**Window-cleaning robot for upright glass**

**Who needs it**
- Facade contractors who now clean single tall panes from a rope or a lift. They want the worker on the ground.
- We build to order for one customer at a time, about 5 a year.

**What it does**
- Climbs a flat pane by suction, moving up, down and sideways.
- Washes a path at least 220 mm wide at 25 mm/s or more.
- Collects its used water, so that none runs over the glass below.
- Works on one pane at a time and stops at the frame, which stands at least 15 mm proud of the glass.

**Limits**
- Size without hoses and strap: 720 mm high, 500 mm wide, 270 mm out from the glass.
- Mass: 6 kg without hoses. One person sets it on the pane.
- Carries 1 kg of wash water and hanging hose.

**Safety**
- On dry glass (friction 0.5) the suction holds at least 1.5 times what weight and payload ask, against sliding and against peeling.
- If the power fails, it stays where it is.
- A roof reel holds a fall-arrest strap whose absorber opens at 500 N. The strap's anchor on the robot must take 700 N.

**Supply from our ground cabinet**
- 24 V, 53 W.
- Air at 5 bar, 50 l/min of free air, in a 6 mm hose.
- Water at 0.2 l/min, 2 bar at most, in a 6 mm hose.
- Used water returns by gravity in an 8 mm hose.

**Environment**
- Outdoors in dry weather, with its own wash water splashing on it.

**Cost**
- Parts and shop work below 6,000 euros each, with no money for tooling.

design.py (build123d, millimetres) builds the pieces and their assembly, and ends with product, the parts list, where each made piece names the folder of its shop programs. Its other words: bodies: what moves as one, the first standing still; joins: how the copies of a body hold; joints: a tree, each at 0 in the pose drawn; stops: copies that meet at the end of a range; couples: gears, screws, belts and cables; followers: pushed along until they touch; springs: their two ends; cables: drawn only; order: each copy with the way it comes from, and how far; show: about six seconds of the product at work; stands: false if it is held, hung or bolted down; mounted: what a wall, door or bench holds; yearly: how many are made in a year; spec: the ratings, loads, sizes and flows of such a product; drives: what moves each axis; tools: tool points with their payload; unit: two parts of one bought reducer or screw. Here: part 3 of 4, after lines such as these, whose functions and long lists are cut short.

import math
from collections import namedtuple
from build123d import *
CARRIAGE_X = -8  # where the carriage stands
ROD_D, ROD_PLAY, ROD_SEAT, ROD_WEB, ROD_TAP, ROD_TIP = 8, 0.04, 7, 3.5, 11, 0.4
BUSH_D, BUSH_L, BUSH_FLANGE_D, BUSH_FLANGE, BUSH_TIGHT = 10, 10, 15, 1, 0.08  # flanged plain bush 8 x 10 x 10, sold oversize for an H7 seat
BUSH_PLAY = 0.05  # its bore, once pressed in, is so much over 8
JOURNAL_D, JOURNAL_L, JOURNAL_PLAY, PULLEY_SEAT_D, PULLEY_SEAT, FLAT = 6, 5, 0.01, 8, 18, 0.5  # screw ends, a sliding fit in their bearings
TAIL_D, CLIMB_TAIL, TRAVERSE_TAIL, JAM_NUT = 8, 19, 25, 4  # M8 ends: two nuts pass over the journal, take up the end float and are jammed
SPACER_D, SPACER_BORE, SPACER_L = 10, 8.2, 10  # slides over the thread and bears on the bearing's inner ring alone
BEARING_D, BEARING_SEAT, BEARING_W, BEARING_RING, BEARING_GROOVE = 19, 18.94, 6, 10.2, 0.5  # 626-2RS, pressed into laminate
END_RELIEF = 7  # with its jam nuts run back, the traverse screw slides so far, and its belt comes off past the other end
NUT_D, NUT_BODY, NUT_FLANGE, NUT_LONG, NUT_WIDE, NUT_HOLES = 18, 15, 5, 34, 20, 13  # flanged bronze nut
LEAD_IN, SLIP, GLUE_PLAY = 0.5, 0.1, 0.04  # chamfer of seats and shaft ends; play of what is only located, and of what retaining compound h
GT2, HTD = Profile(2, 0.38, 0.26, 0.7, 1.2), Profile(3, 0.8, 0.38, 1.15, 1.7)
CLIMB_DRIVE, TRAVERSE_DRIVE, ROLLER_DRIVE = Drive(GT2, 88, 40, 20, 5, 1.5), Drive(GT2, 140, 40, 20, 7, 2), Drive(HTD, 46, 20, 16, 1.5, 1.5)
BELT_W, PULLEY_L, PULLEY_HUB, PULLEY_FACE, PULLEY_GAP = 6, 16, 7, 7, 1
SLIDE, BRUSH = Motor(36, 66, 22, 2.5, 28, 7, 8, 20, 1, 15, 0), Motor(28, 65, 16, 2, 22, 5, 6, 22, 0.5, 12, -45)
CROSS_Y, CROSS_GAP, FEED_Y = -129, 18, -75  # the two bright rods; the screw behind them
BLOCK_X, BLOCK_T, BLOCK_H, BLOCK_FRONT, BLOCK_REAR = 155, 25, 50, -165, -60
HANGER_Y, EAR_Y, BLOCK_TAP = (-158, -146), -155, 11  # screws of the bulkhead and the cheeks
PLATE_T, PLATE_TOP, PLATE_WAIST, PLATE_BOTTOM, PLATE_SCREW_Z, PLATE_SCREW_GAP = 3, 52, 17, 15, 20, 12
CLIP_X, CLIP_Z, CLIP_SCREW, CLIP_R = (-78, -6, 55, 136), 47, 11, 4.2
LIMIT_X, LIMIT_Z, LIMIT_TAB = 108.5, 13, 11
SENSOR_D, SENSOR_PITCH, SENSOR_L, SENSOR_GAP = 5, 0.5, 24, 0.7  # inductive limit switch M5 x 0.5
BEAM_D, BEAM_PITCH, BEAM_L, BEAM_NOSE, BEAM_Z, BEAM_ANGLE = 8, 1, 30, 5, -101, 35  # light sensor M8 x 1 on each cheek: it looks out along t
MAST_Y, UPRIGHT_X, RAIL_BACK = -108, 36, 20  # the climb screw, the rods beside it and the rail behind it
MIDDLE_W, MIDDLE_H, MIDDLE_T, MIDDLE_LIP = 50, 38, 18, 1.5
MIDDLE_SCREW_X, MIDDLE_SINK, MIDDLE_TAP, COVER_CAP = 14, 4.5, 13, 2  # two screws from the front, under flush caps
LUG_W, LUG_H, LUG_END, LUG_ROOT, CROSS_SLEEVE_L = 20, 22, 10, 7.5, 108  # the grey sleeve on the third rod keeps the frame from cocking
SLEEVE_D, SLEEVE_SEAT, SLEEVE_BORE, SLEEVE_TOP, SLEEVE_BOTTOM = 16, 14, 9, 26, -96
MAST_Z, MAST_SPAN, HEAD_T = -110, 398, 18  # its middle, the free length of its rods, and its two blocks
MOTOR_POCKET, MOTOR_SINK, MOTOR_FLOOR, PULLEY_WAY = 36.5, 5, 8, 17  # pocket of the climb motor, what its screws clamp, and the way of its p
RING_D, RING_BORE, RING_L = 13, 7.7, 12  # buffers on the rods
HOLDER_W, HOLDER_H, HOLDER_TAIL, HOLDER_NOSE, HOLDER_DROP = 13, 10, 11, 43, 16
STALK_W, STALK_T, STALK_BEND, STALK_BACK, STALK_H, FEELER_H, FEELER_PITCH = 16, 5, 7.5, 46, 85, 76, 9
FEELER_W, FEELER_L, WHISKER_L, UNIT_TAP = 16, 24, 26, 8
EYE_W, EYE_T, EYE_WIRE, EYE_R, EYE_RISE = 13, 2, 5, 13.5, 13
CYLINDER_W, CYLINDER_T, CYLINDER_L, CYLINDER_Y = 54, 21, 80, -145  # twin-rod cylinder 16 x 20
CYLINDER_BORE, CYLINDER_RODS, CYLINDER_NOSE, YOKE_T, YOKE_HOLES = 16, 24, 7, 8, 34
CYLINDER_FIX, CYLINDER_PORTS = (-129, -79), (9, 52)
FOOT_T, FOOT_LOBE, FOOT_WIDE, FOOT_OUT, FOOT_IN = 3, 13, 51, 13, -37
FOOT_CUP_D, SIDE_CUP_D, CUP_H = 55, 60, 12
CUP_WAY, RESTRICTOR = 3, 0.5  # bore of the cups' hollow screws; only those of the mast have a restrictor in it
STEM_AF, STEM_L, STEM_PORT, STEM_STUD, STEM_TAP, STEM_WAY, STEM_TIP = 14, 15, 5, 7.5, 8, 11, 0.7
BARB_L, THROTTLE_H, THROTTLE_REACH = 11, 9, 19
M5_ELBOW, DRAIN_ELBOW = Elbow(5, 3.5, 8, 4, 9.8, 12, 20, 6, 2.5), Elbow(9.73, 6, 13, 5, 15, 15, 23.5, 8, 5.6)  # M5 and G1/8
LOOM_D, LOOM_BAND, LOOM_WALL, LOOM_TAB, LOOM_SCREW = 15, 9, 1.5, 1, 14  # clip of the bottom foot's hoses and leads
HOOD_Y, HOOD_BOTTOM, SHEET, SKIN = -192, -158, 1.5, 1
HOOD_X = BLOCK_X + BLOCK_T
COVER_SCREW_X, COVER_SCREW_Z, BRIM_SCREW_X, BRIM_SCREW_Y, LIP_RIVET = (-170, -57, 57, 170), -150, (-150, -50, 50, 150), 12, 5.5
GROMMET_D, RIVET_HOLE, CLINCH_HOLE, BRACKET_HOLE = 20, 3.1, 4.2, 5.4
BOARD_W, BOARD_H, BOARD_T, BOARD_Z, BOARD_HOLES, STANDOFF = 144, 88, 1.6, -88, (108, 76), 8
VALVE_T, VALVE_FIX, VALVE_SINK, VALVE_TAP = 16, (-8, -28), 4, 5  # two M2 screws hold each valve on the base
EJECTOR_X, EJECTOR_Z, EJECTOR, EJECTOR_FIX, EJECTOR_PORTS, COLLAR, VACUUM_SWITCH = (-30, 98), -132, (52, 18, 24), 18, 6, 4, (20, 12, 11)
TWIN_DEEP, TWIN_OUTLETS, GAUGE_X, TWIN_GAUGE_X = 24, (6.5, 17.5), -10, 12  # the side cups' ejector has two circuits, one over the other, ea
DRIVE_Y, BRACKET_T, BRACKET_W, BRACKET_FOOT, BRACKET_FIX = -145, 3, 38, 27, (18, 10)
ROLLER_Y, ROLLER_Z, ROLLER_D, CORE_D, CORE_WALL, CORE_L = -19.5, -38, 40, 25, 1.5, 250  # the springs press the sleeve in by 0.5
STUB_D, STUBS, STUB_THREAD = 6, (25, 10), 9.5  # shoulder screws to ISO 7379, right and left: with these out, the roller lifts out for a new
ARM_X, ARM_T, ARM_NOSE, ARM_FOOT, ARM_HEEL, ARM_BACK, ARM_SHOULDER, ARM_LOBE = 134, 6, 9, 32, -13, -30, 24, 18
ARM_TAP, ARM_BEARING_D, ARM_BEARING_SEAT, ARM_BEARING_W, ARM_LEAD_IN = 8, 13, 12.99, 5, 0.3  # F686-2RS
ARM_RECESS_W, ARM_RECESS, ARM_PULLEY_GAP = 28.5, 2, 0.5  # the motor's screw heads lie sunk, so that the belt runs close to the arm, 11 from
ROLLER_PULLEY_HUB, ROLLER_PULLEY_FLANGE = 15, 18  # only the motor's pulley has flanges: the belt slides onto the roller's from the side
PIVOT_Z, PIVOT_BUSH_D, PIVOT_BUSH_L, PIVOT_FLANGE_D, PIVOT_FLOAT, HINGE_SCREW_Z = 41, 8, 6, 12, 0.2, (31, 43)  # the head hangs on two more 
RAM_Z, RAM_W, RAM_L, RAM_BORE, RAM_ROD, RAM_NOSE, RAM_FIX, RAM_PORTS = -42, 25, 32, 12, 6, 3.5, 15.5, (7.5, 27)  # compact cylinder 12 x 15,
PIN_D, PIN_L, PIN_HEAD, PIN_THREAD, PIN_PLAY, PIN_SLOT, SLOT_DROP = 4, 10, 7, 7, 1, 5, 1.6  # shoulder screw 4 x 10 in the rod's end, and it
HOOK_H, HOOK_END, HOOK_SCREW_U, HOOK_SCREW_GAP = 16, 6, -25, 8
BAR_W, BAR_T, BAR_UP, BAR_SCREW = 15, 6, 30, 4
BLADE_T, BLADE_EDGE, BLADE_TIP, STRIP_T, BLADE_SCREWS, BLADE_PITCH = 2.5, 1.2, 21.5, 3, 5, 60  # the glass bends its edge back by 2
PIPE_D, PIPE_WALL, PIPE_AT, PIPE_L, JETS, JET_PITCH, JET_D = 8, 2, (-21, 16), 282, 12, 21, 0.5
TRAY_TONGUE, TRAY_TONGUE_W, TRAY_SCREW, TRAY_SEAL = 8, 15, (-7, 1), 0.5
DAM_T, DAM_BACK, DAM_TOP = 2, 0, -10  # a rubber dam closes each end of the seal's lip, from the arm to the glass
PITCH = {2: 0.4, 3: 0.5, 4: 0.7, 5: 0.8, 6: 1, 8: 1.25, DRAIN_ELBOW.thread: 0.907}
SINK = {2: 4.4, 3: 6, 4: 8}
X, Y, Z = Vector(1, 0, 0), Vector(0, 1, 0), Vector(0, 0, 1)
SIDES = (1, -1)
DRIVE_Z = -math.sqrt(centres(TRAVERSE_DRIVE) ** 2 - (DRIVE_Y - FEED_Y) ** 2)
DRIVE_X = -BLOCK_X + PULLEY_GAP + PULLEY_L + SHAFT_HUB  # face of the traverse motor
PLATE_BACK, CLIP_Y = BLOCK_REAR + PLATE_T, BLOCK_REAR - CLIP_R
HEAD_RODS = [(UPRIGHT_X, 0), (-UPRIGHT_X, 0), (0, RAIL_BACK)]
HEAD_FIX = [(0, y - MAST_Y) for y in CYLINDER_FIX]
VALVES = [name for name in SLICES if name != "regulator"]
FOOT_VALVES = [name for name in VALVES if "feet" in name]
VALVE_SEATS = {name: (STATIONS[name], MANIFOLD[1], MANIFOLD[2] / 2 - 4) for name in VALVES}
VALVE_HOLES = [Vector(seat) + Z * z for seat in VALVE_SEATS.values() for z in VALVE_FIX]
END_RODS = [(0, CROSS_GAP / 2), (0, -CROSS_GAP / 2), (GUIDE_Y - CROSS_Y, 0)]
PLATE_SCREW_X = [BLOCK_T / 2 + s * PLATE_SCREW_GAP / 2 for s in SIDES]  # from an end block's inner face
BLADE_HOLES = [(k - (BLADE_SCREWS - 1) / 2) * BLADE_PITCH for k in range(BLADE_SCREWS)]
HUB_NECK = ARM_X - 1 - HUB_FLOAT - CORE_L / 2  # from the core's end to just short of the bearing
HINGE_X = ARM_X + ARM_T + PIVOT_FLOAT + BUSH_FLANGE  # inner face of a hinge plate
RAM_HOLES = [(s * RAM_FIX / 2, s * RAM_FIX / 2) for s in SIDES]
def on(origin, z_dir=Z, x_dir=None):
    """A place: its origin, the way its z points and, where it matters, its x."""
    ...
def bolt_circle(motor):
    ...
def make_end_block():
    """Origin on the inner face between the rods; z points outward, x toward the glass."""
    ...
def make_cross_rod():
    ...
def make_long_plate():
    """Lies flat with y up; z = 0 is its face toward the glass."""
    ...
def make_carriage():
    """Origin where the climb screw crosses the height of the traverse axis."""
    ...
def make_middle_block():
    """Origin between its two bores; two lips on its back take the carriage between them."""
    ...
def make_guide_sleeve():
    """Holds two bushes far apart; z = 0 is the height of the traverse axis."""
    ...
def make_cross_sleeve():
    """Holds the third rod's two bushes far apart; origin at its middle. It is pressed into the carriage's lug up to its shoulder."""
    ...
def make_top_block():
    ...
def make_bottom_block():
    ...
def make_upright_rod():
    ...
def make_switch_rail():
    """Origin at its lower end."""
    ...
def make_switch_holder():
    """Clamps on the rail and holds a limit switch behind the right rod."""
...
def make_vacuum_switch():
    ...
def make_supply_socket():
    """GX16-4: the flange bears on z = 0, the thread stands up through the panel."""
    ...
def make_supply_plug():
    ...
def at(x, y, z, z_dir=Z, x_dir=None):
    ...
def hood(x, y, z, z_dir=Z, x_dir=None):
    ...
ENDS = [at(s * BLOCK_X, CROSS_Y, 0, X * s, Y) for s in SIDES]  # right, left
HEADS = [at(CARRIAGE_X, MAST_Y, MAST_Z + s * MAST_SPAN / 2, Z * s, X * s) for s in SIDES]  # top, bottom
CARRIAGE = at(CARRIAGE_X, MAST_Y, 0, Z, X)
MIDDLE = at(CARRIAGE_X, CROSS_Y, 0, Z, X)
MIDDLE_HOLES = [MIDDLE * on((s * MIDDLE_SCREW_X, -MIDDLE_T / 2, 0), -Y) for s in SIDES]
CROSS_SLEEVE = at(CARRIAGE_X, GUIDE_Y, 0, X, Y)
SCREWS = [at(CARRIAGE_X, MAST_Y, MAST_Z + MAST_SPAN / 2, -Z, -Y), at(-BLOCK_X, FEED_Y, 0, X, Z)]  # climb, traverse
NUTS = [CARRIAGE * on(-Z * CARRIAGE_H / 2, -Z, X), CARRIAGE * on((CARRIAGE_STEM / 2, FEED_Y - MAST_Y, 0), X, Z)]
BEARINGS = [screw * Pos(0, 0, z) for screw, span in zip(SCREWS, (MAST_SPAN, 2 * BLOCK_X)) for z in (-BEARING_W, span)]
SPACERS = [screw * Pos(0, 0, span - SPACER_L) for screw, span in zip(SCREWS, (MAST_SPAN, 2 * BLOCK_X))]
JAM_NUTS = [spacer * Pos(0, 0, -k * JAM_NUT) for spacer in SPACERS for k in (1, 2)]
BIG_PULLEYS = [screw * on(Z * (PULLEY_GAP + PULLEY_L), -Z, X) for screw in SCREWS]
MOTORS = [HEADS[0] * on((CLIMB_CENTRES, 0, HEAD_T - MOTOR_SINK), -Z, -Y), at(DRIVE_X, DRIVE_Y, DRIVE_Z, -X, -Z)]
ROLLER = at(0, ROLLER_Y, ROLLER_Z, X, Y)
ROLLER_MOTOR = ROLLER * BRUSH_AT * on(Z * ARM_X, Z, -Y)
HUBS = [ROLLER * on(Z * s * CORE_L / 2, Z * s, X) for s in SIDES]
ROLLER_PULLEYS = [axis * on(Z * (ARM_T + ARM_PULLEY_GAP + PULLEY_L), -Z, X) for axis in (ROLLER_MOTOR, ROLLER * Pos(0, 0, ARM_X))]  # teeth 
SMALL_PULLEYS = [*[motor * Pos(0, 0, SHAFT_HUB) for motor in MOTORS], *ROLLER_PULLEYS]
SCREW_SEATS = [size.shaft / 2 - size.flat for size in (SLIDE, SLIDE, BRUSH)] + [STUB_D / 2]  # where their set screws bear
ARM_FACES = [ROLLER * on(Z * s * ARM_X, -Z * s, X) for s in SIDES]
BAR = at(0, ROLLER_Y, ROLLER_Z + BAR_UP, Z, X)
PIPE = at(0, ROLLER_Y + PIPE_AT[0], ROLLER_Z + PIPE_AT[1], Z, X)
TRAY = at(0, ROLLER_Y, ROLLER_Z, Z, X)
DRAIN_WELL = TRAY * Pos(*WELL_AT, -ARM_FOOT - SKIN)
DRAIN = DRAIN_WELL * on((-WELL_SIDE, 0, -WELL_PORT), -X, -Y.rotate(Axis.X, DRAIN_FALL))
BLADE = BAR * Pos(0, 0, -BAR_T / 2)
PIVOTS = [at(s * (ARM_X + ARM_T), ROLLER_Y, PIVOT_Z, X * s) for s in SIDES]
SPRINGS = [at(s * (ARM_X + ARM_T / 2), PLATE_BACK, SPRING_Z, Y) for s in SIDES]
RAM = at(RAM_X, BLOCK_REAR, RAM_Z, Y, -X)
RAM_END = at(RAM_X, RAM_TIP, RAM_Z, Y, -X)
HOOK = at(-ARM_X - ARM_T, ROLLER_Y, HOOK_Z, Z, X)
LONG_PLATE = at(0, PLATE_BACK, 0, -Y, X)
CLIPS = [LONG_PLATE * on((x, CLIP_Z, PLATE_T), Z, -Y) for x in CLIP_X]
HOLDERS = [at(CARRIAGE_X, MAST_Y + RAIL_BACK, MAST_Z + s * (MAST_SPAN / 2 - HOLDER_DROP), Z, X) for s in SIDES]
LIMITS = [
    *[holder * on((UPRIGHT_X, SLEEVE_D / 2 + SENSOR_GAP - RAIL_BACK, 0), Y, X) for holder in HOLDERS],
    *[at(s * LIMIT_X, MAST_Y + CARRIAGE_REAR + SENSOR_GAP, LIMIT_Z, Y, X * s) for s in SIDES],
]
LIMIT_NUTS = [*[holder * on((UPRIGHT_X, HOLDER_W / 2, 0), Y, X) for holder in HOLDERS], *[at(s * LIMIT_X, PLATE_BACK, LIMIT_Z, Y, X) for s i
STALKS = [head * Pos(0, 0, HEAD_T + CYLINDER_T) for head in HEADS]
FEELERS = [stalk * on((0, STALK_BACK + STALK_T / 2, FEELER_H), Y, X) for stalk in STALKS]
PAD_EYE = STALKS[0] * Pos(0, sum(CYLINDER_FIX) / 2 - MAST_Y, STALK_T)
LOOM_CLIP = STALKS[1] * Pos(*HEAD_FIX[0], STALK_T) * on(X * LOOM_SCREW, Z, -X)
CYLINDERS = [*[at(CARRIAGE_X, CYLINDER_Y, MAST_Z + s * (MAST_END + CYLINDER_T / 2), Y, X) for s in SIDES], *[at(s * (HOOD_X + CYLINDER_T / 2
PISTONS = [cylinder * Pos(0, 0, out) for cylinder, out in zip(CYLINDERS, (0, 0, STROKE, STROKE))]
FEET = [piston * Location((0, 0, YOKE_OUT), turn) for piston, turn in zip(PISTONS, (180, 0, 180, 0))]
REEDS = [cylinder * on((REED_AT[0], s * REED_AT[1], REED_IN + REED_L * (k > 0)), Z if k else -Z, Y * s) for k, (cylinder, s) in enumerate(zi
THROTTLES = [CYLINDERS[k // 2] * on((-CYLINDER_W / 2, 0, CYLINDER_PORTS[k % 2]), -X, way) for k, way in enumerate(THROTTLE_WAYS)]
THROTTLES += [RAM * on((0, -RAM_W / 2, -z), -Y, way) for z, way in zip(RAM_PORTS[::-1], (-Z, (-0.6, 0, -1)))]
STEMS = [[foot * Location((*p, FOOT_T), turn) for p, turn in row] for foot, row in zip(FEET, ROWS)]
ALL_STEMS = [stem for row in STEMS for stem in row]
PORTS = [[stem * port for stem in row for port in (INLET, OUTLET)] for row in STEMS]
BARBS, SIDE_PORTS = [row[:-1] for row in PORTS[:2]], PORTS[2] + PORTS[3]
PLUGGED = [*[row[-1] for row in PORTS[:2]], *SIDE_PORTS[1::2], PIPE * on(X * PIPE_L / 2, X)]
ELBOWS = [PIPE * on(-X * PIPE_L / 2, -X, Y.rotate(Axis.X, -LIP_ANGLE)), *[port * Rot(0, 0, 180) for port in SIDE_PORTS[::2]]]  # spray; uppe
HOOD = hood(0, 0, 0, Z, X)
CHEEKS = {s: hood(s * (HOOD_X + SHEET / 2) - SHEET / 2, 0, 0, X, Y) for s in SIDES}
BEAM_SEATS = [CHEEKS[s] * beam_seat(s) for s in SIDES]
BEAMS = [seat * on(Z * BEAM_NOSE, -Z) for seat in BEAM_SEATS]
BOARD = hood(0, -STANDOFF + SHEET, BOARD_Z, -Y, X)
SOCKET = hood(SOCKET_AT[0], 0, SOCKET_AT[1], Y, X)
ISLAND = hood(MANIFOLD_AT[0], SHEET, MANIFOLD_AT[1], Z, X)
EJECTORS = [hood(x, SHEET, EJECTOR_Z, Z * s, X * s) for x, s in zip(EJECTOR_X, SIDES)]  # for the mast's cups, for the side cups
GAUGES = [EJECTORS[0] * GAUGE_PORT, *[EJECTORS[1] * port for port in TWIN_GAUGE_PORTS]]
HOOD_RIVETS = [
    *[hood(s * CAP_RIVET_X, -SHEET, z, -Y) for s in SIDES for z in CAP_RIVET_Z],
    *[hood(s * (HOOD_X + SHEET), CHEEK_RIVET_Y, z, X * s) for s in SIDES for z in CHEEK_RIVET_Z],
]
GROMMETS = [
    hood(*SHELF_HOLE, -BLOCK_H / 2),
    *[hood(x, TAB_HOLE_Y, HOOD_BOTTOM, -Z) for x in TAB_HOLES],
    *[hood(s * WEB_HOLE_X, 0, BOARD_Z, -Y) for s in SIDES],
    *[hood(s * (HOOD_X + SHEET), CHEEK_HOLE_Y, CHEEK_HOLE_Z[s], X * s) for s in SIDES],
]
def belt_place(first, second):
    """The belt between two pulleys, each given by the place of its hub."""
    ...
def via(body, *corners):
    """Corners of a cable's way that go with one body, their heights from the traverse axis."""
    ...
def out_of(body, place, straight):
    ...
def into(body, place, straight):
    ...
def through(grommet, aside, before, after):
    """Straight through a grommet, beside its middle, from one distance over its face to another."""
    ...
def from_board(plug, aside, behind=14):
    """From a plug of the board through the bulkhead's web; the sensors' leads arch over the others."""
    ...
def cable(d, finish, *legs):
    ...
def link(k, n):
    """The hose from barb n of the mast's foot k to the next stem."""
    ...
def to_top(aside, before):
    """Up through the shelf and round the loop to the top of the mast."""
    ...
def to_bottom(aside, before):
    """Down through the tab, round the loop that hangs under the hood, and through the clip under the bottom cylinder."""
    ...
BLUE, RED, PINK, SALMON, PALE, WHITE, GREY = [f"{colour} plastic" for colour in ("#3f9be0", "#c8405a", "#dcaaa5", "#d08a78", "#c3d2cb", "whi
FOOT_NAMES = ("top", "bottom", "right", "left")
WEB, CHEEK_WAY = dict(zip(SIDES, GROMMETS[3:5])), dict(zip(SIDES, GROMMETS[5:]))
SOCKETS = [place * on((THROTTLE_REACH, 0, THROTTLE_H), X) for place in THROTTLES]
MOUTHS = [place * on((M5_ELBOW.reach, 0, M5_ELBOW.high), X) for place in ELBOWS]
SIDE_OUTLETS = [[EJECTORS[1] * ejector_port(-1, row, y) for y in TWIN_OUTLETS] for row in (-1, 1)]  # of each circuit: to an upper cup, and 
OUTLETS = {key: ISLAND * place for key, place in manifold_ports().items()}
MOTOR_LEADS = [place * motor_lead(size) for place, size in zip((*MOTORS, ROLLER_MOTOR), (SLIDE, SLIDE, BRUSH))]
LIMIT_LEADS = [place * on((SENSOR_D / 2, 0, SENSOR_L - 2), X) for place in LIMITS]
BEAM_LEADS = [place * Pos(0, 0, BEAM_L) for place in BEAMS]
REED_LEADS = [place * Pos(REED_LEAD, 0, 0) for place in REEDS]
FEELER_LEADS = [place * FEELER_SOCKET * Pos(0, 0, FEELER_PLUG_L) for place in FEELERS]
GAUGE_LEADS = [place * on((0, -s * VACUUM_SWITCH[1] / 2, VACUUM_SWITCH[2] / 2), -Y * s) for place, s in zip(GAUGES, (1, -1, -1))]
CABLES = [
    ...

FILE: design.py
    cable(4, PALE, from_board("climb", (3.5, 0, 3.5)), via("frame", (-102, -174, -56)), to_top((-2.6, -4.4, 0), -20), via("climb", (-30, -160, 142), (15, -152, 140)), into("climb", MOTOR_LEADS[0], 24)),
    cable(2.5, PALE, from_board("top limit", (-1.5, 0, 5.5)), via("frame", (-109, -172, -52)), to_top((0.3, 1.3, 0), -14),
          via("climb", (-30, -155, 138), (18, -142, 134), (22, -84, 133), (44, -76, 118)), into("climb", LIMIT_LEADS[0], 13)),
    cable(2.5, PALE, from_board("top edge", (-4.8, 0, 3.2)), via("frame", (-113, -170, -50)), to_top((-5.6, -0.6, 0), -14), via("climb", (-58, -96, 196)), into("climb", FEELER_LEADS[0], 14)),
    cable(2.5, PALE, from_board("top lifted", (-1.5, 0, 1.2)), via("frame", (-105, -168, -50)), to_top((-2.6, 0, 0), -14), via("climb", (-54, -160, 134)), into("climb", REED_LEADS[0], 18)),
    # Bottom foot
    cable(4, SALMON, out_of("frame", OUTLETS["mast feet", -1, 0], 13), via("frame", (-72, -186, -115)), to_bottom((-2.5, -4.6, 0), -38), via("climb", (-20, -102, -364), (-16, -100, -396)), into("climb", SOCKETS[2], 54)),
    cable(4, SALMON, out_of("frame", OUTLETS["mast feet", -1, 1], 13), via("frame", (-72, -175, -115)), to_bottom((-5, 0.5, 0), -41), via("climb", (-24, -104, -366), (-28, -96, -394)), into("climb", SOCKETS[3], 38)),
    cable(6, SALMON, out_of("frame", EJECTORS[0] * ejector_port(-1, -1), 10)[:1], to_bottom((3.8, -1.5, 0), -20),
          via("climb", (-14, -104, -364), (18, -88, -372), (22, -72, -414)), into("bottom foot", PORTS[1][0] * Pos(0, 0, BARB_L - 2), 44)),
    cable(2.5, SALMON, from_board("bottom limit", (-4.8, 0, -3.2)), to_bottom((-2, 5.2, 0), -22), via("climb", (-18, -112, -360), (26, -104, -359), (44, -78, -345)), into("climb", LIMIT_LEADS[1], 13)),
    cable(2.5, SALMON, from_board("bottom edge", (-1.5, 0, -5.5)), to_bottom((1.5, 5.2, 0), -22), via("climb", (-18, -112, -366), (8, -100, -378), (44, -60, -395)), into("climb", FEELER_LEADS[1], 16)),
    cable(2.5, SALMON, from_board("bottom lifted", (-1.5, 0, -1.5)), to_bottom((0, 2.4, 0), -22), via("climb", (-21, -104, -366)), into("climb", REED_LEADS[1], 16)),
    # Cylinder of the cleaning head
    *[
        cable(4, BLUE, out_of("frame", OUTLETS["head", 1, row], 15), via("frame", (-50, -156 + 5 * row, -42), (x, -152 + 5 * row, -42)), via("frame", (x, -122, -63.5)), into("frame", SOCKETS[8 + row], 8))
        for row, x in ((0, -167.5), (1, -160))
    ],
    # Right foot
    cable(4, PINK, out_of("frame", OUTLETS["side feet", -1, 0], 13), via("frame", (140, -184, -115)), through(CHEEK_WAY[1], (0, -2, 4.7), -32, 15), via("frame", (195, -172, -25)), into("frame", SOCKETS[4], 17)),
    cable(4, PINK, out_of("frame", OUTLETS["side feet", -1, 1], 13), via("frame", (135, -174, -115)), through(CHEEK_WAY[1], (0, 2.6, 4.5), -36, 17), via("frame", (201, -168, -25), (206, -168, 36)), into("frame", SOCKETS[5], 16)),
    cable(6, PINK, out_of("frame", SIDE_OUTLETS[0][0], 24), through(CHEEK_WAY[1], (0, -3.2, -2.2), -26, 20), via("frame", (198, -178, -20), (196, -177, 25), (196, -174, 71), (196, -130, 71)), into("right foot", MOUTHS[1], 60)),
    cable(6, BLUE, out_of("frame", SIDE_OUTLETS[1][1], 22), via("frame", (168, -134, -112), (168, -122, -34), (180, -90, -32), (196, -84, -69)), into("right foot", MOUTHS[2], 4)[1:]),
    cable(2.5, WHITE, from_board("right lifted", (5.6, 0, 1.6)), via("frame", (134, -160, -50), (168, -140, -31), (186, -112, -40), (209, -110, -42)), into("frame", REED_LEADS[2], 10)),
    # Left foot
    cable(2.5, WHITE, from_board("left lifted", (0.5, 0, 1.5)), via("frame", (111, -148, -49), (90, -138, -36), (-170, -138, -36), (-172, -112, -44), (-209, -110, -44)), into("frame", REED_LEADS[3], 10)),
    *[
        cable(4, PINK, out_of("frame", OUTLETS["side feet", 1, row], 16), via("frame", (30, y, -34), (-112, y, -34)), through(CHEEK_WAY[-1], (0, 5 * row - 2.5, 3.5), -45, 22), via("frame", way), into("frame", SOCKETS[6 + row], 18 + 14 * row))
        for row, y, way in ((0, -147, (-205, -184, -12)), (1, -142.5, (-212, -178, 4)))
    ],
    cable(6, PALE, out_of("frame", SIDE_OUTLETS[1][0], 26), through(CHEEK_WAY[1], (0, 3.2, -2.2), -24, 23), via("frame", (205, -174, -22), (203, -176, 52), (208, -110, 50)),
          via("frame", *[(x, CLIP_Y, CLIP_Z) for x in (208, *CLIP_X[::-1], -120)]), into("left foot", MOUTHS[3], 22)),
    cable(6, PALE, out_of("frame", SIDE_OUTLETS[0][1], 18), via("frame", (150, -146, -96), (146, -143, -54), (-100, -146, -54)), through(CHEEK_WAY[-1], (0, 0, -3), -40, 24), into("left foot", MOUTHS[4], 4)),
    *[link(k, n) for k, row in enumerate(BARBS) for n in range(1, len(row), 2)],
    # Leads inside the hood
    cable(4, RED, out_of("frame", SOCKET * on(-Z * 10, -Z), 15), via("frame", (-112, -214, -119)), from_board("supply", Z)[1::-1]),
    cable(4, GREY, from_board("traverse", (3.5, 0, -3.5)), via("frame", (-104, -174, -121)), into("frame", MOTOR_LEADS[1], 18)),
    cable(3, GREY, from_board("roller", (-2.8, 0, 4.8), behind=30), via("frame", (132, -136, -72), (146, -120, -58), (146, -96, -44), (124, -84, -36)), via("head", (120, -50, -40)), into("head", MOTOR_LEADS[2], 11)),
    cable(4, GREY, from_board("valves", (-4.5, 0, 0), behind=24), into("frame", ISLAND * MANIFOLD_PLUG, 26)),
    *[
        cable(2.5, GREY, from_board(f"{name} limit", aside), via("frame", *way, (s * 141, -128, -32), (s * 141, -90, -27), (s * 123, -64, -25), (s * 123, -64, 11.5)), into("frame", lead, 12))
        for s, name, lead, aside, way in zip(SIDES, FOOT_NAMES[2:], LIMIT_LEADS[2:], ((0.8, 0, 5.8), (3.8, 0, 4.3)), ([(128, -160, -45)], [(114, -150, -45), (90, -138, -33), (-120, -138, -33)]))
    ],

    *[
        cable(2.5, GREY, from_board(name, aside, 22), via("frame", *way), into("frame", lead, 16))
        for name, lead, aside, way in zip(("mast vacuum", "side vacuum 1", "side vacuum 2"), GAUGE_LEADS, ((-3, 0, -4.8), (3.4, 0, -4.8), (0.2, 0, -5.8)), ([(88, -164, -108)], [], []))
    ],
    *[
        cable(2.5, GREY, from_board(f"{name} edge", aside, 22), via("frame", *way), into("frame", lead, 7))
        for name, lead, aside, way in zip(FOOT_NAMES[2:], BEAM_LEADS, ((5.5, 0, -1.8), (1.5, 0, -1.5)), ([(148, -130, -101)], [(116, -150, -84), (88, -132, -58), (-138, -126, -58), (-141, -104, -70), (-148, -94, -101)]))
    ],
]


if __name__ == "__main__":
    end_block, cross_rod, upright_rod, sleeve, holder, stalk = make_end_block(), make_cross_rod(), make_upright_rod(), make_guide_sleeve(), make_switch_holder(), make_feeler_stalk()
    foot_plate, side_plate, stem, arm, hub = make_foot_plate(), make_side_plate(), make_cup_stem(), make_roller_arm(), make_roller_hub()
    hinge_plate, spring, stub = make_hinge_plate(), make_head_spring(), make_shoulder_screw(STUB_D, STUBS[1])
    bush = make_flanged(ROD_D + BUSH_PLAY, BUSH_D + BUSH_TIGHT, BUSH_L - BUSH_FLANGE, BUSH_FLANGE_D, BUSH_FLANGE)
    pivot_bush = make_flanged(STUB_D + BUSH_PLAY, PIVOT_BUSH_D + BUSH_TIGHT, PIVOT_BUSH_L - BUSH_FLANGE, PIVOT_FLANGE_D, BUSH_FLANGE)
    inner_ring, outer_ring = make_bearing_ring(JOURNAL_D, BEARING_RING), make_bearing_ring(BEARING_D, BEARING_RING + 0.1, 0.05)
    roller_inner, roller_outer = make_tube(STUB_D, 8.2, 1 - ARM_BEARING_W, 1), make_flanged(8.3, ARM_BEARING_D, ARM_BEARING_W - 1, 15, 1)
    motor, shaft, lead_nut = make_motor(SLIDE), make_motor_shaft(SLIDE), make_lead_nut()
    big_pulley, small_pulley = make_pulley(GT2, CLIMB_DRIVE.big, PULLEY_SEAT_D, 18, 28, 4), make_pulley(GT2, CLIMB_DRIVE.small, SLIDE.shaft, 16, 16, 3)
    cylinder, rods, reed, throttle_stud, throttle_body = make_cylinder(), make_cylinder_rods(), make_reed_switch(), make_throttle_stud(), make_throttle_body()
    foot_cup, foot_cup_screw, side_cup, carrier, side_cup_screw = make_cup(FOOT_CUP_D), make_cup_screw(RESTRICTOR), make_side_cup(), make_cup_carrier(), make_cup_screw()
    barb, port_plug, elbow, dam, feeler_plug, o_ring = make_barb(), make_port_plug(), make_elbow(M5_ELBOW), make_end_dam(), make_feeler_plug(), make_cup_o_ring()
    ring, bumper, limit, feeler, whisker = make_tube(RING_BORE, RING_D, -RING_L, 0), make_bumper(), make_sensor(SENSOR_D, SENSOR_L), make_feeler(), make_whisker()
    valve, foot_valve, vacuum_switch = make_valve(1), make_valve(2), make_vacuum_switch()
    grommet, clip = make_grommet(), make_clip(6.1, 2 * CLIP_R, 10, CLIP_SCREW, 2.4, 3)
    beam, beam_nut, cover_cap = make_sensor(BEAM_D, BEAM_L), make_thin_nut(BEAM_D, 13, 4), make_turned((0, 0), (0, -COVER_CAP), (SINK[4] / 2 + 0.05, -COVER_CAP), (SINK[4] / 2 + 0.05, 0))
    jam_nut, spacer = make_thin_nut(TAIL_D, 13, JAM_NUT), make_tube(SPACER_BORE, SPACER_D, 0, SPACER_L)
    button = {size: make_button_screw(*size) for size in ((3, 6), (3, 8), (3, 10), (3, 12), (4, 8), (4, 10), (4, 12), (4, 25))}
    cap = {size: make_cap_screw(*size) for size in ((2, 16), (3, 12), (4, 5), (4, 30), (4, 40))}
    grub = {size: make_set_screw(*size) for size in ((3, 5), (4, 5), (4, 6))}
    thin_nut, limit_nut, clinch, standoff = make_thin_nut(6, 10, 3), make_thin_nut(SENSOR_D, 8, 2.5), make_flanged(3, CLINCH_HOLE, 0.9, 6.3, 1.5), make_tube(3, CLINCH_HOLE, 0, STANDOFF)
    lip_rivet, rivet, bracket_nut = make_rivet(2 * SKIN), make_rivet(2 * SHEET), make_flanged(4, BRACKET_HOLE, 0.9, 7.9, 2)
    assembly = Compound(children=[
        *[end * end_block for end in ENDS],  # End block
        *[at(0, CROSS_Y + y, z, X) * cross_rod for y, z in END_RODS],  # Cross rod
        *[end * Pos(*p, ROD_SEAT + ROD_WEB) * button[4, 12] for end in ENDS for p in END_RODS],  # Cross rod screw
        *[end * on((MAST_Y - CROSS_Y, 0), -Z) * bumper for end in ENDS],  # Bumper
        LONG_PLATE * make_long_plate(),  # Long plate-1
        *[at(s * (BLOCK_X + x), PLATE_BACK, PLATE_SCREW_Z, Y) * button[4, 12] for s in SIDES for x in PLATE_SCREW_X],  # Long plate screw
        *[place * clip for place in CLIPS],  # Tube clip
        *[place * Pos(CLIP_SCREW, 0, 2.4) * button[3, 6] for place in CLIPS],  # Clip screw
        CARRIAGE * make_carriage(),  # Carriage-1
        MIDDLE * make_middle_block(),  # Middle block-1
        *[place * Pos(0, 0, -MIDDLE_SINK) * button[4, 25] for place in MIDDLE_HOLES],  # Middle block screw
        *[place * cover_cap for place in MIDDLE_HOLES],  # Cover cap
        CROSS_SLEEVE * make_cross_sleeve(),  # Cross sleeve-1
        *[CARRIAGE * Pos(s * UPRIGHT_X, 0, 0) * sleeve for s in SIDES],  # Guide sleeve
        *[CARRIAGE * on((s * UPRIGHT_X, 0, z), Z * t) * bush for z, t in ((SLEEVE_TOP, 1), (SLEEVE_BOTTOM, -1)) for s in SIDES],  # Bush
        *[MIDDLE * on((s * MIDDLE_W / 2, 0, t * CROSS_GAP / 2), X * s) * bush for s in SIDES for t in SIDES],  # Bush
        *[CROSS_SLEEVE * on(Z * s * CROSS_SLEEVE_L / 2, Z * s) * bush for s in SIDES],  # Bush
        SCREWS[0] * make_lead_screw(MAST_SPAN, CLIMB_TAIL),  # Climb screw-1
        SCREWS[1] * make_lead_screw(2 * BLOCK_X, TRAVERSE_TAIL),  # Traverse screw-1
        *[place * jam_nut for place in JAM_NUTS],  # Jam nut
        *[place * spacer for place in SPACERS],  # Bearing spacer
        NUTS[0] * lead_nut,  # Climb nut-1
        NUTS[1] * lead_nut,  # Traverse nut-1
        *[nut * Pos(s * NUT_HOLES, 0, NUT_FLANGE) * cap[3, 12] for nut in NUTS for s in SIDES],  # Nut screw
        *[place * inner_ring for place in BEARINGS],  # Bearing inner ring
        *[place * outer_ring for place in BEARINGS],  # Bearing outer ring
        *[place * big_pulley for place in BIG_PULLEYS],  # Big pulley
        *[place * on((PULLEY_SEAT_D / 2 - FLAT + 5, 0, PULLEY_HUB / 2), X) * grub[4, 5] for place in BIG_PULLEYS],  # Big pulley screw
        *[place * small_pulley for place in SMALL_PULLEYS[:2]],  # Small pulley
        ROLLER_PULLEYS[0] * make_pulley(HTD, ROLLER_DRIVE.small, BRUSH.shaft, ROLLER_PULLEY_HUB, ROLLER_PULLEY_FLANGE, 3),  # Roller motor pulley-1
        ROLLER_PULLEYS[1] * make_pulley(HTD, ROLLER_DRIVE.big, STUB_D, ROLLER_PULLEY_HUB, 0, 3),  # Roller pulley-1
        *[place * on((seat + 5, 0, PULLEY_HUB / 2), X) * grub[3, 5] for place, seat in zip(SMALL_PULLEYS, SCREW_SEATS)],  # Small pulley screw
        belt_place(BIG_PULLEYS[0], SMALL_PULLEYS[0]) * make_belt(CLIMB_DRIVE),  # Climb belt-1
        belt_place(BIG_PULLEYS[1], SMALL_PULLEYS[1]) * make_belt(TRAVERSE_DRIVE),  # Traverse belt-1
        belt_place(ROLLER_PULLEYS[1], ROLLER_PULLEYS[0]) * make_belt(ROLLER_DRIVE),  # Roller belt-1
        *[place * motor for place in MOTORS],  # Slide motor
        *[place * shaft for place in MOTORS],  # Slide motor shaft
        *[MOTORS[0] * Pos(*p, MOTOR_FLOOR) * cap[3, 12] for p in bolt_circle(SLIDE)[:2]],  # Climb motor screw
        *[MOTORS[1] * Pos(*p, BRACKET_T) * button[3, 8] for p in bolt_circle(SLIDE)],  # Traverse motor screw
        at(DRIVE_X, DRIVE_Y, DRIVE_Z, Z, X) * make_motor_bracket(),  # Motor bracket-1
        *[hood(x, SHEET + BRACKET_T, z, Y) * bracket_nut for x, z in DRIVE_FIX],  # Bracket nut
        *[hood(x, 0, z, -Y) * button[4, 8] for x, z in DRIVE_FIX],  # Bracket screw
        HEADS[0] * make_top_block(),  # Top block-1
        HEADS[1] * make_bottom_block(),  # Bottom block-1
        *[at(CARRIAGE_X + s * UPRIGHT_X, MAST_Y, MAST_Z) * upright_rod for s in SIDES],  # Upright rod
        at(CARRIAGE_X, MAST_Y + RAIL_BACK, MAST_Z - MAST_SPAN / 2 - ROD_SEAT) * make_switch_rail(),  # Switch rail-1
        *[head * Pos(*p, ROD_SEAT + ROD_WEB) * button[4, 12] for head, count in zip(HEADS, (2, 3)) for p in HEAD_RODS[:count]],  # Upright rod screw
        *[head * Pos(*p) * ring for head in HEADS for p in HEAD_RODS[:2]],  # Buffer ring
        *[place * holder for place in HOLDERS],  # Switch holder
        *[place * on((-ROD_D / 2 - 6, 0, 0), -X) * grub[4, 6] for place in HOLDERS],  # Holder screw
        *[place * limit for place in LIMITS],  # Limit switch
        *[place * limit_nut for place in LIMIT_NUTS],  # Limit switch nut
        *[place * stalk for place in STALKS],  # Feeler stalk
        *[place * feeler for place in FEELERS],  # Edge feeler
        *[place * whisker for place in FEELERS],  # Edge feeler whisker
        *[place * FEELER_SOCKET * feeler_plug for place in FEELERS],  # Feeler plug
        *[place * on((0, s * FEELER_PITCH / 2, -STALK_T), -Z) * button[3, 12] for place in FEELERS for s in SIDES],  # Feeler screw
        PAD_EYE * make_pad_eye(),  # Pad eye-1
        PAD_EYE * make_strap(),  # Safety strap-1
        *[place * cylinder for place in CYLINDERS],  # Lift cylinder
        *[place * rods for place in PISTONS],  # Lift cylinder rods
        *[place * reed for place in REEDS],  # Reed switch
        LOOM_CLIP * make_clip(LOOM_D, LOOM_D + 2 * LOOM_WALL, LOOM_BAND, LOOM_SCREW, LOOM_TAB, 4),  # Loom clip-1
        *[place * Pos(*p, STALK_T + t) * cap[4, 40] for place, under in zip(STALKS, ((EYE_T, EYE_T), (LOOM_TAB, 0))) for p, t in zip(HEAD_FIX, under)],  # Mast cylinder screw
        *[end * Pos(y - CROSS_Y, 0, BLOCK_T + CYLINDER_T) * cap[4, 30] for end in ENDS for y in CYLINDER_FIX],  # Side cylinder screw
        *[place * throttle_stud for place in THROTTLES],  # Throttle stud
        *[place * throttle_body for place in THROTTLES],  # Throttle body
        *[place * foot_plate for place in FEET[:2]],  # Foot plate
        *[place * side_plate for place in FEET[2:]],  # Side plate
        *[place * Pos(s * YOKE_HOLES / 2, 0, FOOT_T) * button[4, 10] for place in FEET for s in SIDES],  # Foot screw
        *[place * stem for place in ALL_STEMS],  # Cup stem
        *[place * on(-Z * FOOT_T, -Z) * thin_nut for place in ALL_STEMS],  # Stem nut
        *[place * barb for row in BARBS for place in row],  # Hose barb
        *[place * port_plug for place in PLUGGED],  # Port plug
        *[place * Pos(0, 0, STEM_L) * foot_cup for place in ALL_STEMS[:6]],  # Foot cup
        *[place * Pos(0, 0, STEM_L) * foot_cup_screw for place in ALL_STEMS[:6]],  # Foot cup screw
        *[place * Pos(0, 0, STEM_L) * side_cup for place in ALL_STEMS[6:]],  # Side cup
        *[place * Pos(0, 0, STEM_L) * carrier for place in ALL_STEMS[6:]],  # Side cup carrier
        *[place * Pos(0, 0, STEM_L) * o_ring for place in ALL_STEMS[6:]],  # Side cup O-ring
        *[place * Pos(0, 0, STEM_L) * side_cup_screw for place in ALL_STEMS[6:]],  # Side cup screw
        HOOD * make_bulkhead(),  # Bulkhead-1
        *[at(s * (BLOCK_X + BLOCK_T / 2), y, -BLOCK_H / 2 - SHEET, -Z) * button[4, 10] for s in SIDES for y in HANGER_Y],  # Hanger screw
        *[at(s * (HOOD_X + SHEET), EAR_Y, 0, X * s) * button[4, 10] for s in SIDES],  # Hanger screw
        HOOD * make_hood_shell(),  # Hood shell-1
        HOOD * make_hood_apron(),  # Hood apron-1
        HOOD * make_right_cap(),  # Right cap-1
        HOOD * make_left_cap(),  # Left cap-1
        CHEEKS[1] * make_right_cheek(),  # Right cheek-1
        CHEEKS[-1] * make_left_cheek(),  # Left cheek-1
        *[place * beam for place in BEAMS],  # Light sensor
        *[seat * face * beam_nut for seat in BEAM_SEATS for face in (Location(), on(-Z * SHEET, -Z, X))],  # Light sensor nut
        *[HOOD * place * lip_rivet for place in LIP_RIVETS],  # Lip rivet
        *[place * rivet for place in HOOD_RIVETS],  # Hood rivet
        *[hood(x, SHEET, COVER_SCREW_Z, Y) * clinch for x in COVER_SCREW_X],  # Clinch nut
        *[hood(x, BRIM_SCREW_Y, -BLOCK_H / 2 - SHEET, -Z) * clinch for x in BRIM_SCREW_X],  # Clinch nut
        *[hood(x, -SKIN, COVER_SCREW_Z, -Y) * button[3, 6] for x in COVER_SCREW_X],  # Apron screw
        *[hood(x, BRIM_SCREW_Y, -BLOCK_H / 2 + SKIN) * button[3, 6] for x in BRIM_SCREW_X],  # Shell screw
        *[place * grommet for place in GROMMETS],  # Grommet
        *[hood(x, SHEET, z, -Y) * standoff for x, z in BOARD_FIX],  # Standoff
        BOARD * make_control_board(),  # Control board-1
        *[hood(x, SHEET - STANDOFF - BOARD_T, z, -Y) * button[3, 6] for x, z in BOARD_FIX],  # Board screw
        SOCKET * make_supply_socket(),  # Supply socket-1
        SOCKET * Pos(0, 0, SHEET) * make_thin_nut(16, 18, 2),  # Supply socket nut-1
        SOCKET * make_supply_plug(),  # Supply plug-1
        ISLAND * make_manifold(),  # Valve manifold-1
        *[ISLAND * Pos(VALVE_SEATS[name]) * valve for name in VALVES if name not in FOOT_VALVES],  # Solenoid valve
        *[ISLAND * Pos(VALVE_SEATS[name]) * foot_valve for name in FOOT_VALVES],  # Double solenoid valve
        *[ISLAND * on(p + Y * (VALVE_T - VALVE_SINK), Y) * cap[2, 16] for p in VALVE_HOLES],  # Solenoid screw
        EJECTORS[0] * make_ejector(EJECTOR[1], [EJECTOR[1] / 2], [GAUGE_PORT], on((16, EJECTOR[1], 0), Y)),  # Ejector-1
        EJECTORS[1] * make_ejector(TWIN_DEEP, TWIN_OUTLETS, TWIN_GAUGE_PORTS, on((0, TWIN_DEEP / 2, EJECTOR[2] / 2))),  # Twin ejector-1
        *[place * vacuum_switch for place in GAUGES],  # Vacuum switch
        *[hood(x, 0, z, -Y) * button[3, 8] for x, z in AIR_FIX],  # Valve screw
        *[ROLLER * Pos(0, 0, z) * arm for z in (ARM_X, -ARM_X - ARM_T)],  # Roller arm
        *[at(x, ROLLER_Y, PIVOT_Z, X, Y) * hinge_plate for x in (HINGE_X, -HINGE_X - ARM_T)],  # Hinge plate
        *[at(s * (HINGE_X + ARM_T / 2), BLOCK_REAR, z, -Y) * button[3, 10] for s in SIDES for z in HINGE_SCREW_Z],  # Hinge screw
        *[place * on(Z * (PIVOT_FLOAT + BUSH_FLANGE), -Z) * pivot_bush for place in PIVOTS],  # Pivot bush
        *[place * stub for place in PIVOTS],  # Pivot screw
        *[place * spring for place in SPRINGS],  # Head spring
        *[place * cap[4, 5] for place in SPRINGS],  # Spring screw
        RAM * make_ram_plate(),  # Cylinder plate-1
        *[at(-BLOCK_X - x, PLATE_BACK, -PLATE_SCREW_Z, Y) * button[4, 10] for x in PLATE_SCREW_X],  # Cylinder plate screw
        *[RAM * Pos(*p, PLATE_T) * button[4, 10] for p in RAM_HOLES],  # Cylinder plate screw
        RAM * make_ram(),  # Head cylinder-1
        RAM_END * make_ram_rod(),  # Head cylinder rod-1
        RAM_END * make_shoulder_screw(PIN_D, PIN_L),  # Lift pin-1
        HOOK * make_lift_hook(),  # Lift hook-1
        *[HOOK * on((-BRACKET_T, HOOK_SCREW_U, s * HOOK_SCREW_GAP / 2), -X) * button[3, 8] for s in SIDES],  # Hook screw
        ROLLER * make_roller_core(),  # Roller core-1
        ROLLER * make_tube(CORE_D + GLUE_PLAY, ROLLER_D, -CORE_L / 2, CORE_L / 2),  # Roller sleeve-1
        *[place * hub for place in HUBS],  # Roller hub
        HUBS[0] * Pos(0, 0, HUB_NECK) * make_shoulder_screw(STUB_D, STUBS[0]),  # Drive stub-1
        HUBS[1] * Pos(0, 0, HUB_NECK) * stub,  # Idle stub-1
        *[place * roller_inner for place in ARM_FACES],  # Roller bearing inner ring
        *[place * roller_outer for place in ARM_FACES],  # Roller bearing outer ring
        ROLLER_MOTOR * make_motor(BRUSH),  # Roller motor-1
        ROLLER_MOTOR * make_motor_shaft(BRUSH),  # Roller motor shaft-1
        *[ROLLER_MOTOR * Pos(*p, ARM_T - ARM_RECESS) * button[3, 8] for p in bolt_circle(BRUSH)[:2]],  # Roller motor screw
        BAR * make_blade_bar(),  # Blade bar-1
        *[BAR * on((s * (ARM_X + ARM_T), t * BAR_SCREW, 0), X * s) * button[3, 12] for s in SIDES for t in SIDES],  # Bar screw
        BLADE * make_blade(),  # Blade-1
        BLADE * Pos(0, 0, -BLADE_T) * make_blade_clamp(),  # Blade clamp-1
        *[BAR * Pos(x, 0, BAR_T / 2) * button[3, 12] for x in BLADE_HOLES],  # Blade screw
        PIPE * make_spray_pipe(),  # Spray pipe-1
        *[PIPE * on((s * (ARM_X + ARM_T / 2), -PIPE_D / 2 - 5, 0), -Y) * grub[3, 5] for s in SIDES],  # Pipe screw
        TRAY * make_drip_tray(),  # Drip tray-1
        *[TRAY * on((s * (ARM_X + ARM_T / 2), u, -ARM_FOOT - SKIN), -Z) * button[3, 8] for s in SIDES for u in TRAY_SCREW],  # Tray screw

        TRAY * make_tray_seal(),  # Tray seal-1
        *[ROLLER * Pos(0, 0, z) * dam for z in (ARM_X - DAM_T, -ARM_X)],  # End dam
        DRAIN_WELL * make_drain_well(),  # Drain well-1
        DRAIN * make_elbow(DRAIN_ELBOW),  # Drain elbow-1
        *[place * elbow for place in ELBOWS],  # Hose elbow
    ])


def copies(name, *numbers):
    """Names of copies: the numbers given, or (first, last) for a run of them."""
    return [f"{name}-{k}" for n in numbers for k in (range(n[0], n[1] + 1) if isinstance(n, tuple) else [n])]


def made(folder, material, finish, *threads):
    return {"folder": folder, "material": material, "finish": finish, **({"threads": list(threads)} if threads else {})}


def unit(bought, material, finish, grams, *threads, **more):
    return {"bought": bought, "material": material, "finish": finish, "grams": grams, **({"threads": list(threads)} if threads else {}), **more}


def thread(male, d, start, end, pitch=None):
    return {"male": male, "d": d, "pitch": pitch or PITCH[d], "from": list(start), "to": list(end)}


def motor_threads(size):
    return [thread(False, 3, (*p, 0), (*p, -size.tap)) for p in bolt_circle(size)]


def put(names, way=None, travel=None, **more):
    return {"put": names, **({"from": list(way), "travel": travel} if way is not None else {}), **more}


def joint(name, kind, parent, place, axis, **more):
    return {"name": name, "type": kind, "on": parent, "moves": name.replace(" lift", " foot"), "at": list(place.position), "axis": list(axis), **more}


def foot_parts(k):
    """The copies of foot k, 0 to 3. Its fittings are listed port by port, and its cups each with what comes with it."""
    stems = range(sum(map(len, STEMS[:k])) + 1, sum(map(len, STEMS[: k + 1])) + 1)
    if k < 2:
        fittings = copies("Hose barb", (k * len(BARBS[0]) + 1, (k + 1) * len(BARBS[0]))) + copies("Port plug", k + 1)
        cups = [f"Foot cup{part}-{n}" for n in stems for part in ("", " screw")]
    else:
        fittings = [name for n in stems for name in (f"Hose elbow-{n - 5}", f"Port plug-{n - 4}")]
        cups = [f"Side cup{part}-{n - 6}" for n in stems for part in ("", " carrier", " O-ring", " screw")]
    return {
        "plate": copies("Foot plate" if k < 2 else "Side plate", k % 2 + 1),
        "screws": copies("Foot screw", 2 * k + 1, 2 * k + 2),
        "stems": copies("Cup stem", *stems),
        "nuts": copies("Stem nut", *stems),
        "fittings": fittings,
        "cups": cups,
    }


def foot_steps(k):
    """A foot is built on its cylinder."""
    parts, ports = foot_parts(k), PORTS[k]
    each = len(parts["cups"]) // len(parts["stems"])
    throttles = [copies("Throttle stud", n) + copies("Throttle body", n) for n in (2 * k + 1, 2 * k + 2)]
    stems = [
        {"group": f"stem {name}", "steps": [put([name]), *[put([parts["fittings"][2 * n + e]], ports[2 * n + e].z_axis.direction, 6) for e in (0, 1)]]}
        for n, name in enumerate(parts["stems"])
    ]
    return [
        put(copies("Lift cylinder", k + 1) + copies("Lift cylinder rods", k + 1) + copies("Reed switch", k + 1)),
        *[put(pair, THROTTLES[2 * k].z_axis.direction, 8) for pair in throttles],
        put(parts["plate"], Y, 10),
        put(parts["screws"], Y, 12),
        *[step for group in stems for step in (group, put(["@" + group["group"]], Y, 12))],
        put(parts["nuts"], -Y, 6),
        *[put(parts["cups"][n * each : (n + 1) * each], Y, 10) for n in range(len(stems))],
    ]


def bearing(n, name="Bearing"):
    return copies(f"{name} inner ring", n) + copies(f"{name} outer ring", n)


# ---- The product

ALUMINIUM, SHEET_METAL, LAMINATE, STAINLESS, RUBBER = "aluminium 6061-T6", "aluminium 5052-H32", "phenolic laminate", "stainless steel 304", "rubber EPDM"
BUSH_PLASTIC = "acetal (POM) with solid lubricant"
RED_BROWN, HOOD_BLACK = "#8f5a52 plastic", "#2c3133 paint"
SLIDE_MOTOR = "planetary gear motor 36 mm, short can, sealed IP65, 24 V, 1200 rpm at 0.08 N m, 0.7 A, Hall encoder"
BRUSH_MOTOR = "planetary gear motor 28 mm, sealed IP65, 24 V, 190 rpm, 0.24 N m, 0.35 A, shaft 6 x 22 in two ball bearings, 100 N radial at 10 mm"
CLIMB_UNIT = "lead screw Tr12x3, 408 long, ends machined, with flanged bronze nut"
TRAVERSE_UNIT = "lead screw Tr12x3, 320 long, ends machined, with flanged bronze nut"
TWIN_ROD = "twin-rod air cylinder 16 x 20, ports M5, 200 N at 5 bar, with reed sensor"
COMPACT = "compact air cylinder, bore 12, stroke 15, double-acting, 25 square, ports M5, 56 N at 5 bar"
THROTTLE = "one-way flow control elbow M5, 4 mm tube, 10 bar"
FEELER = "whisker limit switch, sealed, with M8 socket, 1 A 30 V"
# Feet: two bistable 5/2 valves behind the regulator, which keep their position. Head: a 5/2 that lifts it at rest. Vacuum: two 3/2, open at rest. Blow-off: two 2/2, shut at rest.
VALVE_ISLAND = "valve island, 7 solenoid valves 24 V 0.6 W and a regulator set to 2.5 bar, push-in ports"
VACUUM_UNIT = "vacuum ejector 0.85 bar at 4 to 5 bar, 13 l/min, with silencer, water-shedding filter, non-return valve, blow-off port and gauge port M5"
TWIN_UNIT = "twin vacuum ejector, two separate circuits of 0.85 bar at 4 to 5 bar and 13 l/min on one supply and one blow-off port, each with filter, non-return valves and gauge port M5"
FOOT_CUP = f"vacuum suction cup 55 mm, flat, nitrile, with support ribs, hollow screw M6 with {RESTRICTOR} mm restrictor, 80 N at 0.6 bar"
SIDE_CUP = "vacuum suction cup 60 mm, flat, silicone bonded on an aluminium carrier, with support ribs, hollow screw M6 and seal, 95 N at 0.6 bar"
ROLLER_BEARING = "flanged ball bearing F686-2RS, 6 x 13 x 5, stainless"
GX_SOCKET = "round panel socket GX16-4 with nut, 125 V, 5 A"
STUB_END = thread(True, 5, (0, 0, 0), (0, 0, -STUB_THREAD))
CUP_THREAD, PORT_THREAD = thread(True, 6, (0, 0, 0), (0, 0, -6)), thread(True, 5, (0, 0, 0), (0, 0, -3.5))
STANDARD = {
    "ISO7380 M3x6": ["Apron screw", "Board screw", "Clip screw"],
    "ISO7380 M3x8": ["Traverse motor screw", "Valve screw", "Hook screw", "Tray screw", "Roller motor screw"],
    "ISO7380 M3x10": ["Hinge screw"],
    "ISO7380 M3x12": ["Bar screw", "Blade screw", "Feeler screw"],
    "ISO7380 M4x8": ["Bracket screw"],
    "ISO7380 M4x10": ["Foot screw", "Hanger screw", "Cylinder plate screw"],
    "ISO7380 M4x12": ["Cross rod screw", "Upright rod screw", "Long plate screw"],
    "ISO7380 M4x25": ["Middle block screw"],
    "ISO4762 M2x16": ["Solenoid screw"],
    "ISO4762 M3x12": ["Nut screw", "Climb motor screw"],
    "ISO4762 M4x5": ["Spring screw"],
    "ISO4762 M4x30": ["Side cylinder screw"],
    "ISO4762 M4x40": ["Mast cylinder screw"],
    "ISO4026 M3x5": ["Small pulley screw", "Pipe screw"],
    "ISO4026 M4x5": ["Big pulley screw"],
    "ISO4026 M4x6": ["Holder screw"],
    "ISO4035 M5x0.5": ["Limit switch nut"],
    "ISO4035 M8": ["Jam nut"],
    "ISO4035 M8x1": ["Light sensor nut"],
    "BEARING 626": ["Bearing inner ring", "Bearing outer ring"],
    "CLINCH M3": ["Clinch nut"],
    "CLINCH M4": ["Bracket nut"],
    "STANDOFF M3x8": ["Standoff"],
}

product = {
    "name": "Window-cleaning robot on a cross-shaped stepping frame",
    "yearly": 5,
    "pieces": {
        "End block": made("end_block", LAMINATE, RED_BROWN),
        "Cross rod": made("cross_rod", STAINLESS, "stainless steel"),
        "Long plate": made("long_plate", SHEET_METAL, "aluminium", *[thread(False, SENSOR_D, (s * LIMIT_X, LIMIT_Z, 0), (s * LIMIT_X, LIMIT_Z, PLATE_T), SENSOR_PITCH) for s in SIDES]),
        "Carriage": made("carriage", ALUMINIUM, "aluminium"),
        "Middle block": made("middle_block", LAMINATE, RED_BROWN),
        "Guide sleeve": made("guide_sleeve", ALUMINIUM, "aluminium"),
        "Top block": made("top_block", LAMINATE, "#b4b384 plastic"),
        "Bottom block": made("bottom_block", LAMINATE, "#a2664a plastic"),
        "Upright rod": made("upright_rod", STAINLESS, "stainless steel"),
        "Switch rail": made("switch_rail", ALUMINIUM, "aluminium"),
        "Switch holder": made("switch_holder", ALUMINIUM, "aluminium", thread(False, SENSOR_D, *[(UPRIGHT_X, s * HOLDER_W / 2, 0) for s in SIDES], SENSOR_PITCH)),
        "Feeler stalk": made("feeler_stalk", SHEET_METAL, "aluminium"),
        "Foot plate": made("foot_plate", SHEET_METAL, "aluminium"),
        "Side plate": made("side_plate", SHEET_METAL, "aluminium"),
        "Cup stem": made("cup_stem", ALUMINIUM, "aluminium"),
        "Bulkhead": made("bulkhead", SHEET_METAL, "aluminium"),
        "Hood shell": made("hood_shell", SHEET_METAL, HOOD_BLACK),
        "Hood apron": made("hood_apron", SHEET_METAL, HOOD_BLACK),
        "Right cap": made("right_cap", SHEET_METAL, HOOD_BLACK),
        "Left cap": made("left_cap", SHEET_METAL, HOOD_BLACK),
        "Right cheek": made("right_cheek", SHEET_METAL, HOOD_BLACK),
        "Left cheek": made("left_cheek", SHEET_METAL, HOOD_BLACK),
        "Motor bracket": made("motor_bracket", SHEET_METAL, "aluminium"),
        "Control board": made("control_board", "FR4", "green plastic"),
        "Roller arm": made("roller_arm", ALUMINIUM, "aluminium"),
        "Roller core": made("roller_core", ALUMINIUM, "aluminium"),
        "Roller hub": made("roller_hub", ALUMINIUM, "aluminium"),
        "Blade bar": made("blade_bar", ALUMINIUM, "aluminium"),
        "Blade clamp": made("blade_clamp", SHEET_METAL, "aluminium"),
        "Spray pipe": made("spray_pipe", ALUMINIUM, "aluminium"),
        "Drip tray": made("drip_tray", SHEET_METAL, "aluminium"),
        "Cross sleeve": made("cross_sleeve", ALUMINIUM, "aluminium"),
        "Hinge plate": made("hinge_plate", ALUMINIUM, "aluminium"),
        "Head spring": made("head_spring", STAINLESS, "stainless steel"),
        "Cylinder plate": made("ram_plate", SHEET_METAL, "aluminium"),
        "Lift hook": made("lift_hook", SHEET_METAL, "aluminium"),
        "Drain well": made("drain_well", ALUMINIUM, "aluminium"),
        "End dam": made("end_dam", RUBBER, "black rubber"),
        **{name: {"bought": size, **({"finish": "stainless steel"} if size.startswith("ISO") else {})} for size, names in STANDARD.items() for name in names},
        "Shell screw": {"bought": "ISO7380 M3x6", "finish": "blackened steel"},
        "Stem nut": {"bought": "ISO4035 M6", "finish": "brass"},
        "Lip rivet": {"bought": "RIVET 3x2", "material": "aluminium", "finish": HOOD_BLACK},
        "Hood rivet": {"bought": "RIVET 3x3", "material": "aluminium", "finish": "aluminium"},
        "Grommet": unit("rubber grommet for a 20 mm hole, 20 x 15, 1.5 mm panel", "rubber", "black rubber", 1.9, flexible=True),
        "Tube clip": unit("nylon P-clip 6 mm, 10 wide, M3, white", "PA6", "white plastic", 0.65),
        "Loom clip": unit("rubber-lined stainless P-clip 15 mm, 9 wide, M4", "stainless steel and EPDM", "stainless steel", 4),
        "Cover cap": unit("push-in cover cap for an 8 mm hole, flush, brown", "HDPE", RED_BROWN, 0.1),
        "Bush": unit("flanged plain bush 8 x 10 x 10, flange 15, plastic, for wet running", BUSH_PLASTIC, "dark grey plastic", 0.6),
        "Pivot bush": unit("flanged plain bush 6 x 8 x 6, flange 12, plastic, for wet running", BUSH_PLASTIC, "dark grey plastic", 0.3),
        "Bearing spacer": unit("bearing spacer sleeve for an 8 mm axle, 8.2 x 10 x 10, stainless", STAINLESS, "stainless steel", 2),
        "Buffer ring": unit("polyurethane buffer ring for an 8 mm rod, 13 x 12", "TPU", "#c9702e plastic", 1.2),
        "Bumper": unit("rubber stop buffer 15 x 20 with stud M4", "rubber", "black rubber", 6, thread(True, 4, (0, 0, 0), (0, 0, -8))),
        "Climb screw": unit(CLIMB_UNIT, "steel C45", "blackened steel", 258, thread(True, TAIL_D, (0, 0, MAST_SPAN - CLIMB_TAIL), (0, 0, MAST_SPAN - END_RELIEF))),  # both screws run in waterproof grease
        "Climb nut": unit(CLIMB_UNIT, "phosphor bronze", "bronze", 41),
        "Traverse screw": unit(TRAVERSE_UNIT, "stainless steel 303", "grey steel", 197, thread(True, TAIL_D, (0, 0, 2 * BLOCK_X - TRAVERSE_TAIL), (0, 0, 2 * BLOCK_X - END_RELIEF))),
        "Traverse nut": unit(TRAVERSE_UNIT, "phosphor bronze", "bronze", 41),
        "Slide motor": unit(SLIDE_MOTOR, "steel and zinc", "grey zinc steel", 225, *motor_threads(SLIDE)),
        "Slide motor shaft": unit(SLIDE_MOTOR, "steel C45", "steel", 10),
        "Roller motor": unit(BRUSH_MOTOR, "aluminium and stainless steel", "grey zinc steel", 155, *motor_threads(BRUSH)),
        "Roller motor shaft": unit(BRUSH_MOTOR, "stainless steel 303", "steel", 6),
        "Big pulley": unit("timing pulley GT2, 40 teeth, 6 mm belt, bore 8", "aluminium 6061", "aluminium", 15, thread(False, 4, (4, 0, PULLEY_HUB / 2), (9, 0, PULLEY_HUB / 2))),
        "Small pulley": unit("timing pulley GT2, 20 teeth, 6 mm belt, bore 8", "aluminium 6061", "aluminium", 4.7, thread(False, 3, (4, 0, PULLEY_HUB / 2), (8, 0, PULLEY_HUB / 2))),
        **{
            name: unit(f"timing pulley HTD 3M, {teeth} teeth, {flanges}, 6 mm belt, bore 6", "aluminium 6061", "aluminium", grams, thread(False, 3, (3, 0, PULLEY_HUB / 2), (ROLLER_PULLEY_HUB / 2, 0, PULLEY_HUB / 2)))
            for name, teeth, flanges, grams in (("Roller motor pulley", ROLLER_DRIVE.small, "two flanges", 6), ("Roller pulley", ROLLER_DRIVE.big, "no flanges", 7.5))
        },
        **{
            f"{name} belt": unit(f"timing belt round-tooth {drive.profile.pitch} mm, 6 wide, endless, {drive.profile.pitch * drive.belt} long, {drive.belt} teeth", "rubber", "black rubber", grams, flexible=True)
            for name, drive, grams in (("Climb", CLIMB_DRIVE, 1.4), ("Traverse", TRAVERSE_DRIVE, 2.2), ("Roller", ROLLER_DRIVE, 2))
        },
        "Roller bearing inner ring": unit(ROLLER_BEARING, "stainless steel", "stainless steel", 0.9),
        "Roller bearing outer ring": unit(ROLLER_BEARING, "stainless steel", "stainless steel", 2.1),
        **{
            name: unit(f"shoulder screw 6 x {length}, M5, ISO 7379, stainless A2", STAINLESS, "stainless steel", grams, STUB_END)
            for name, length, grams in (("Drive stub", STUBS[0], 9.5), ("Idle stub", STUBS[1], 6), ("Pivot screw", STUBS[1], 6))
        },
        "Lift pin": unit("shoulder screw 4 x 10, M3, stainless A2", STAINLESS, "stainless steel", 2.2, thread(True, 3, (0, 0, 0), (0, 0, -PIN_THREAD))),
        "Roller sleeve": unit("microfibre roller sleeve on foam, 25 x 40 x 250", "foam", "#4c5a66 fabric", 22),
        "Blade": unit("squeegee rubber, extruded angle profile with knife-slit edge, 267 long, punched", RUBBER, "black rubber", 23),
        "Tray seal": unit("edge seal profile with side lip for 1 mm sheet, 267 long", RUBBER, "black rubber", 10),
        "Head cylinder": unit(
            COMPACT, "aluminium", "aluminium", 40,
            *[thread(False, 5, (0, -RAM_W / 2, -z), (0, 5 - RAM_W / 2, -z)) for z in RAM_PORTS], *[thread(False, 4, (*p, 0), (*p, -UNIT_TAP)) for p in RAM_HOLES],
        ),
        "Head cylinder rod": unit(COMPACT, "stainless steel", "stainless steel", 8, thread(False, 3, (0, 0, 0), (0, 0, -UNIT_TAP))),
        "Lift cylinder": unit(TWIN_ROD, "aluminium", "aluminium", 155, *[thread(False, 5, (-CYLINDER_W / 2, 0, z), (5 - CYLINDER_W / 2, 0, z)) for z in CYLINDER_PORTS]),
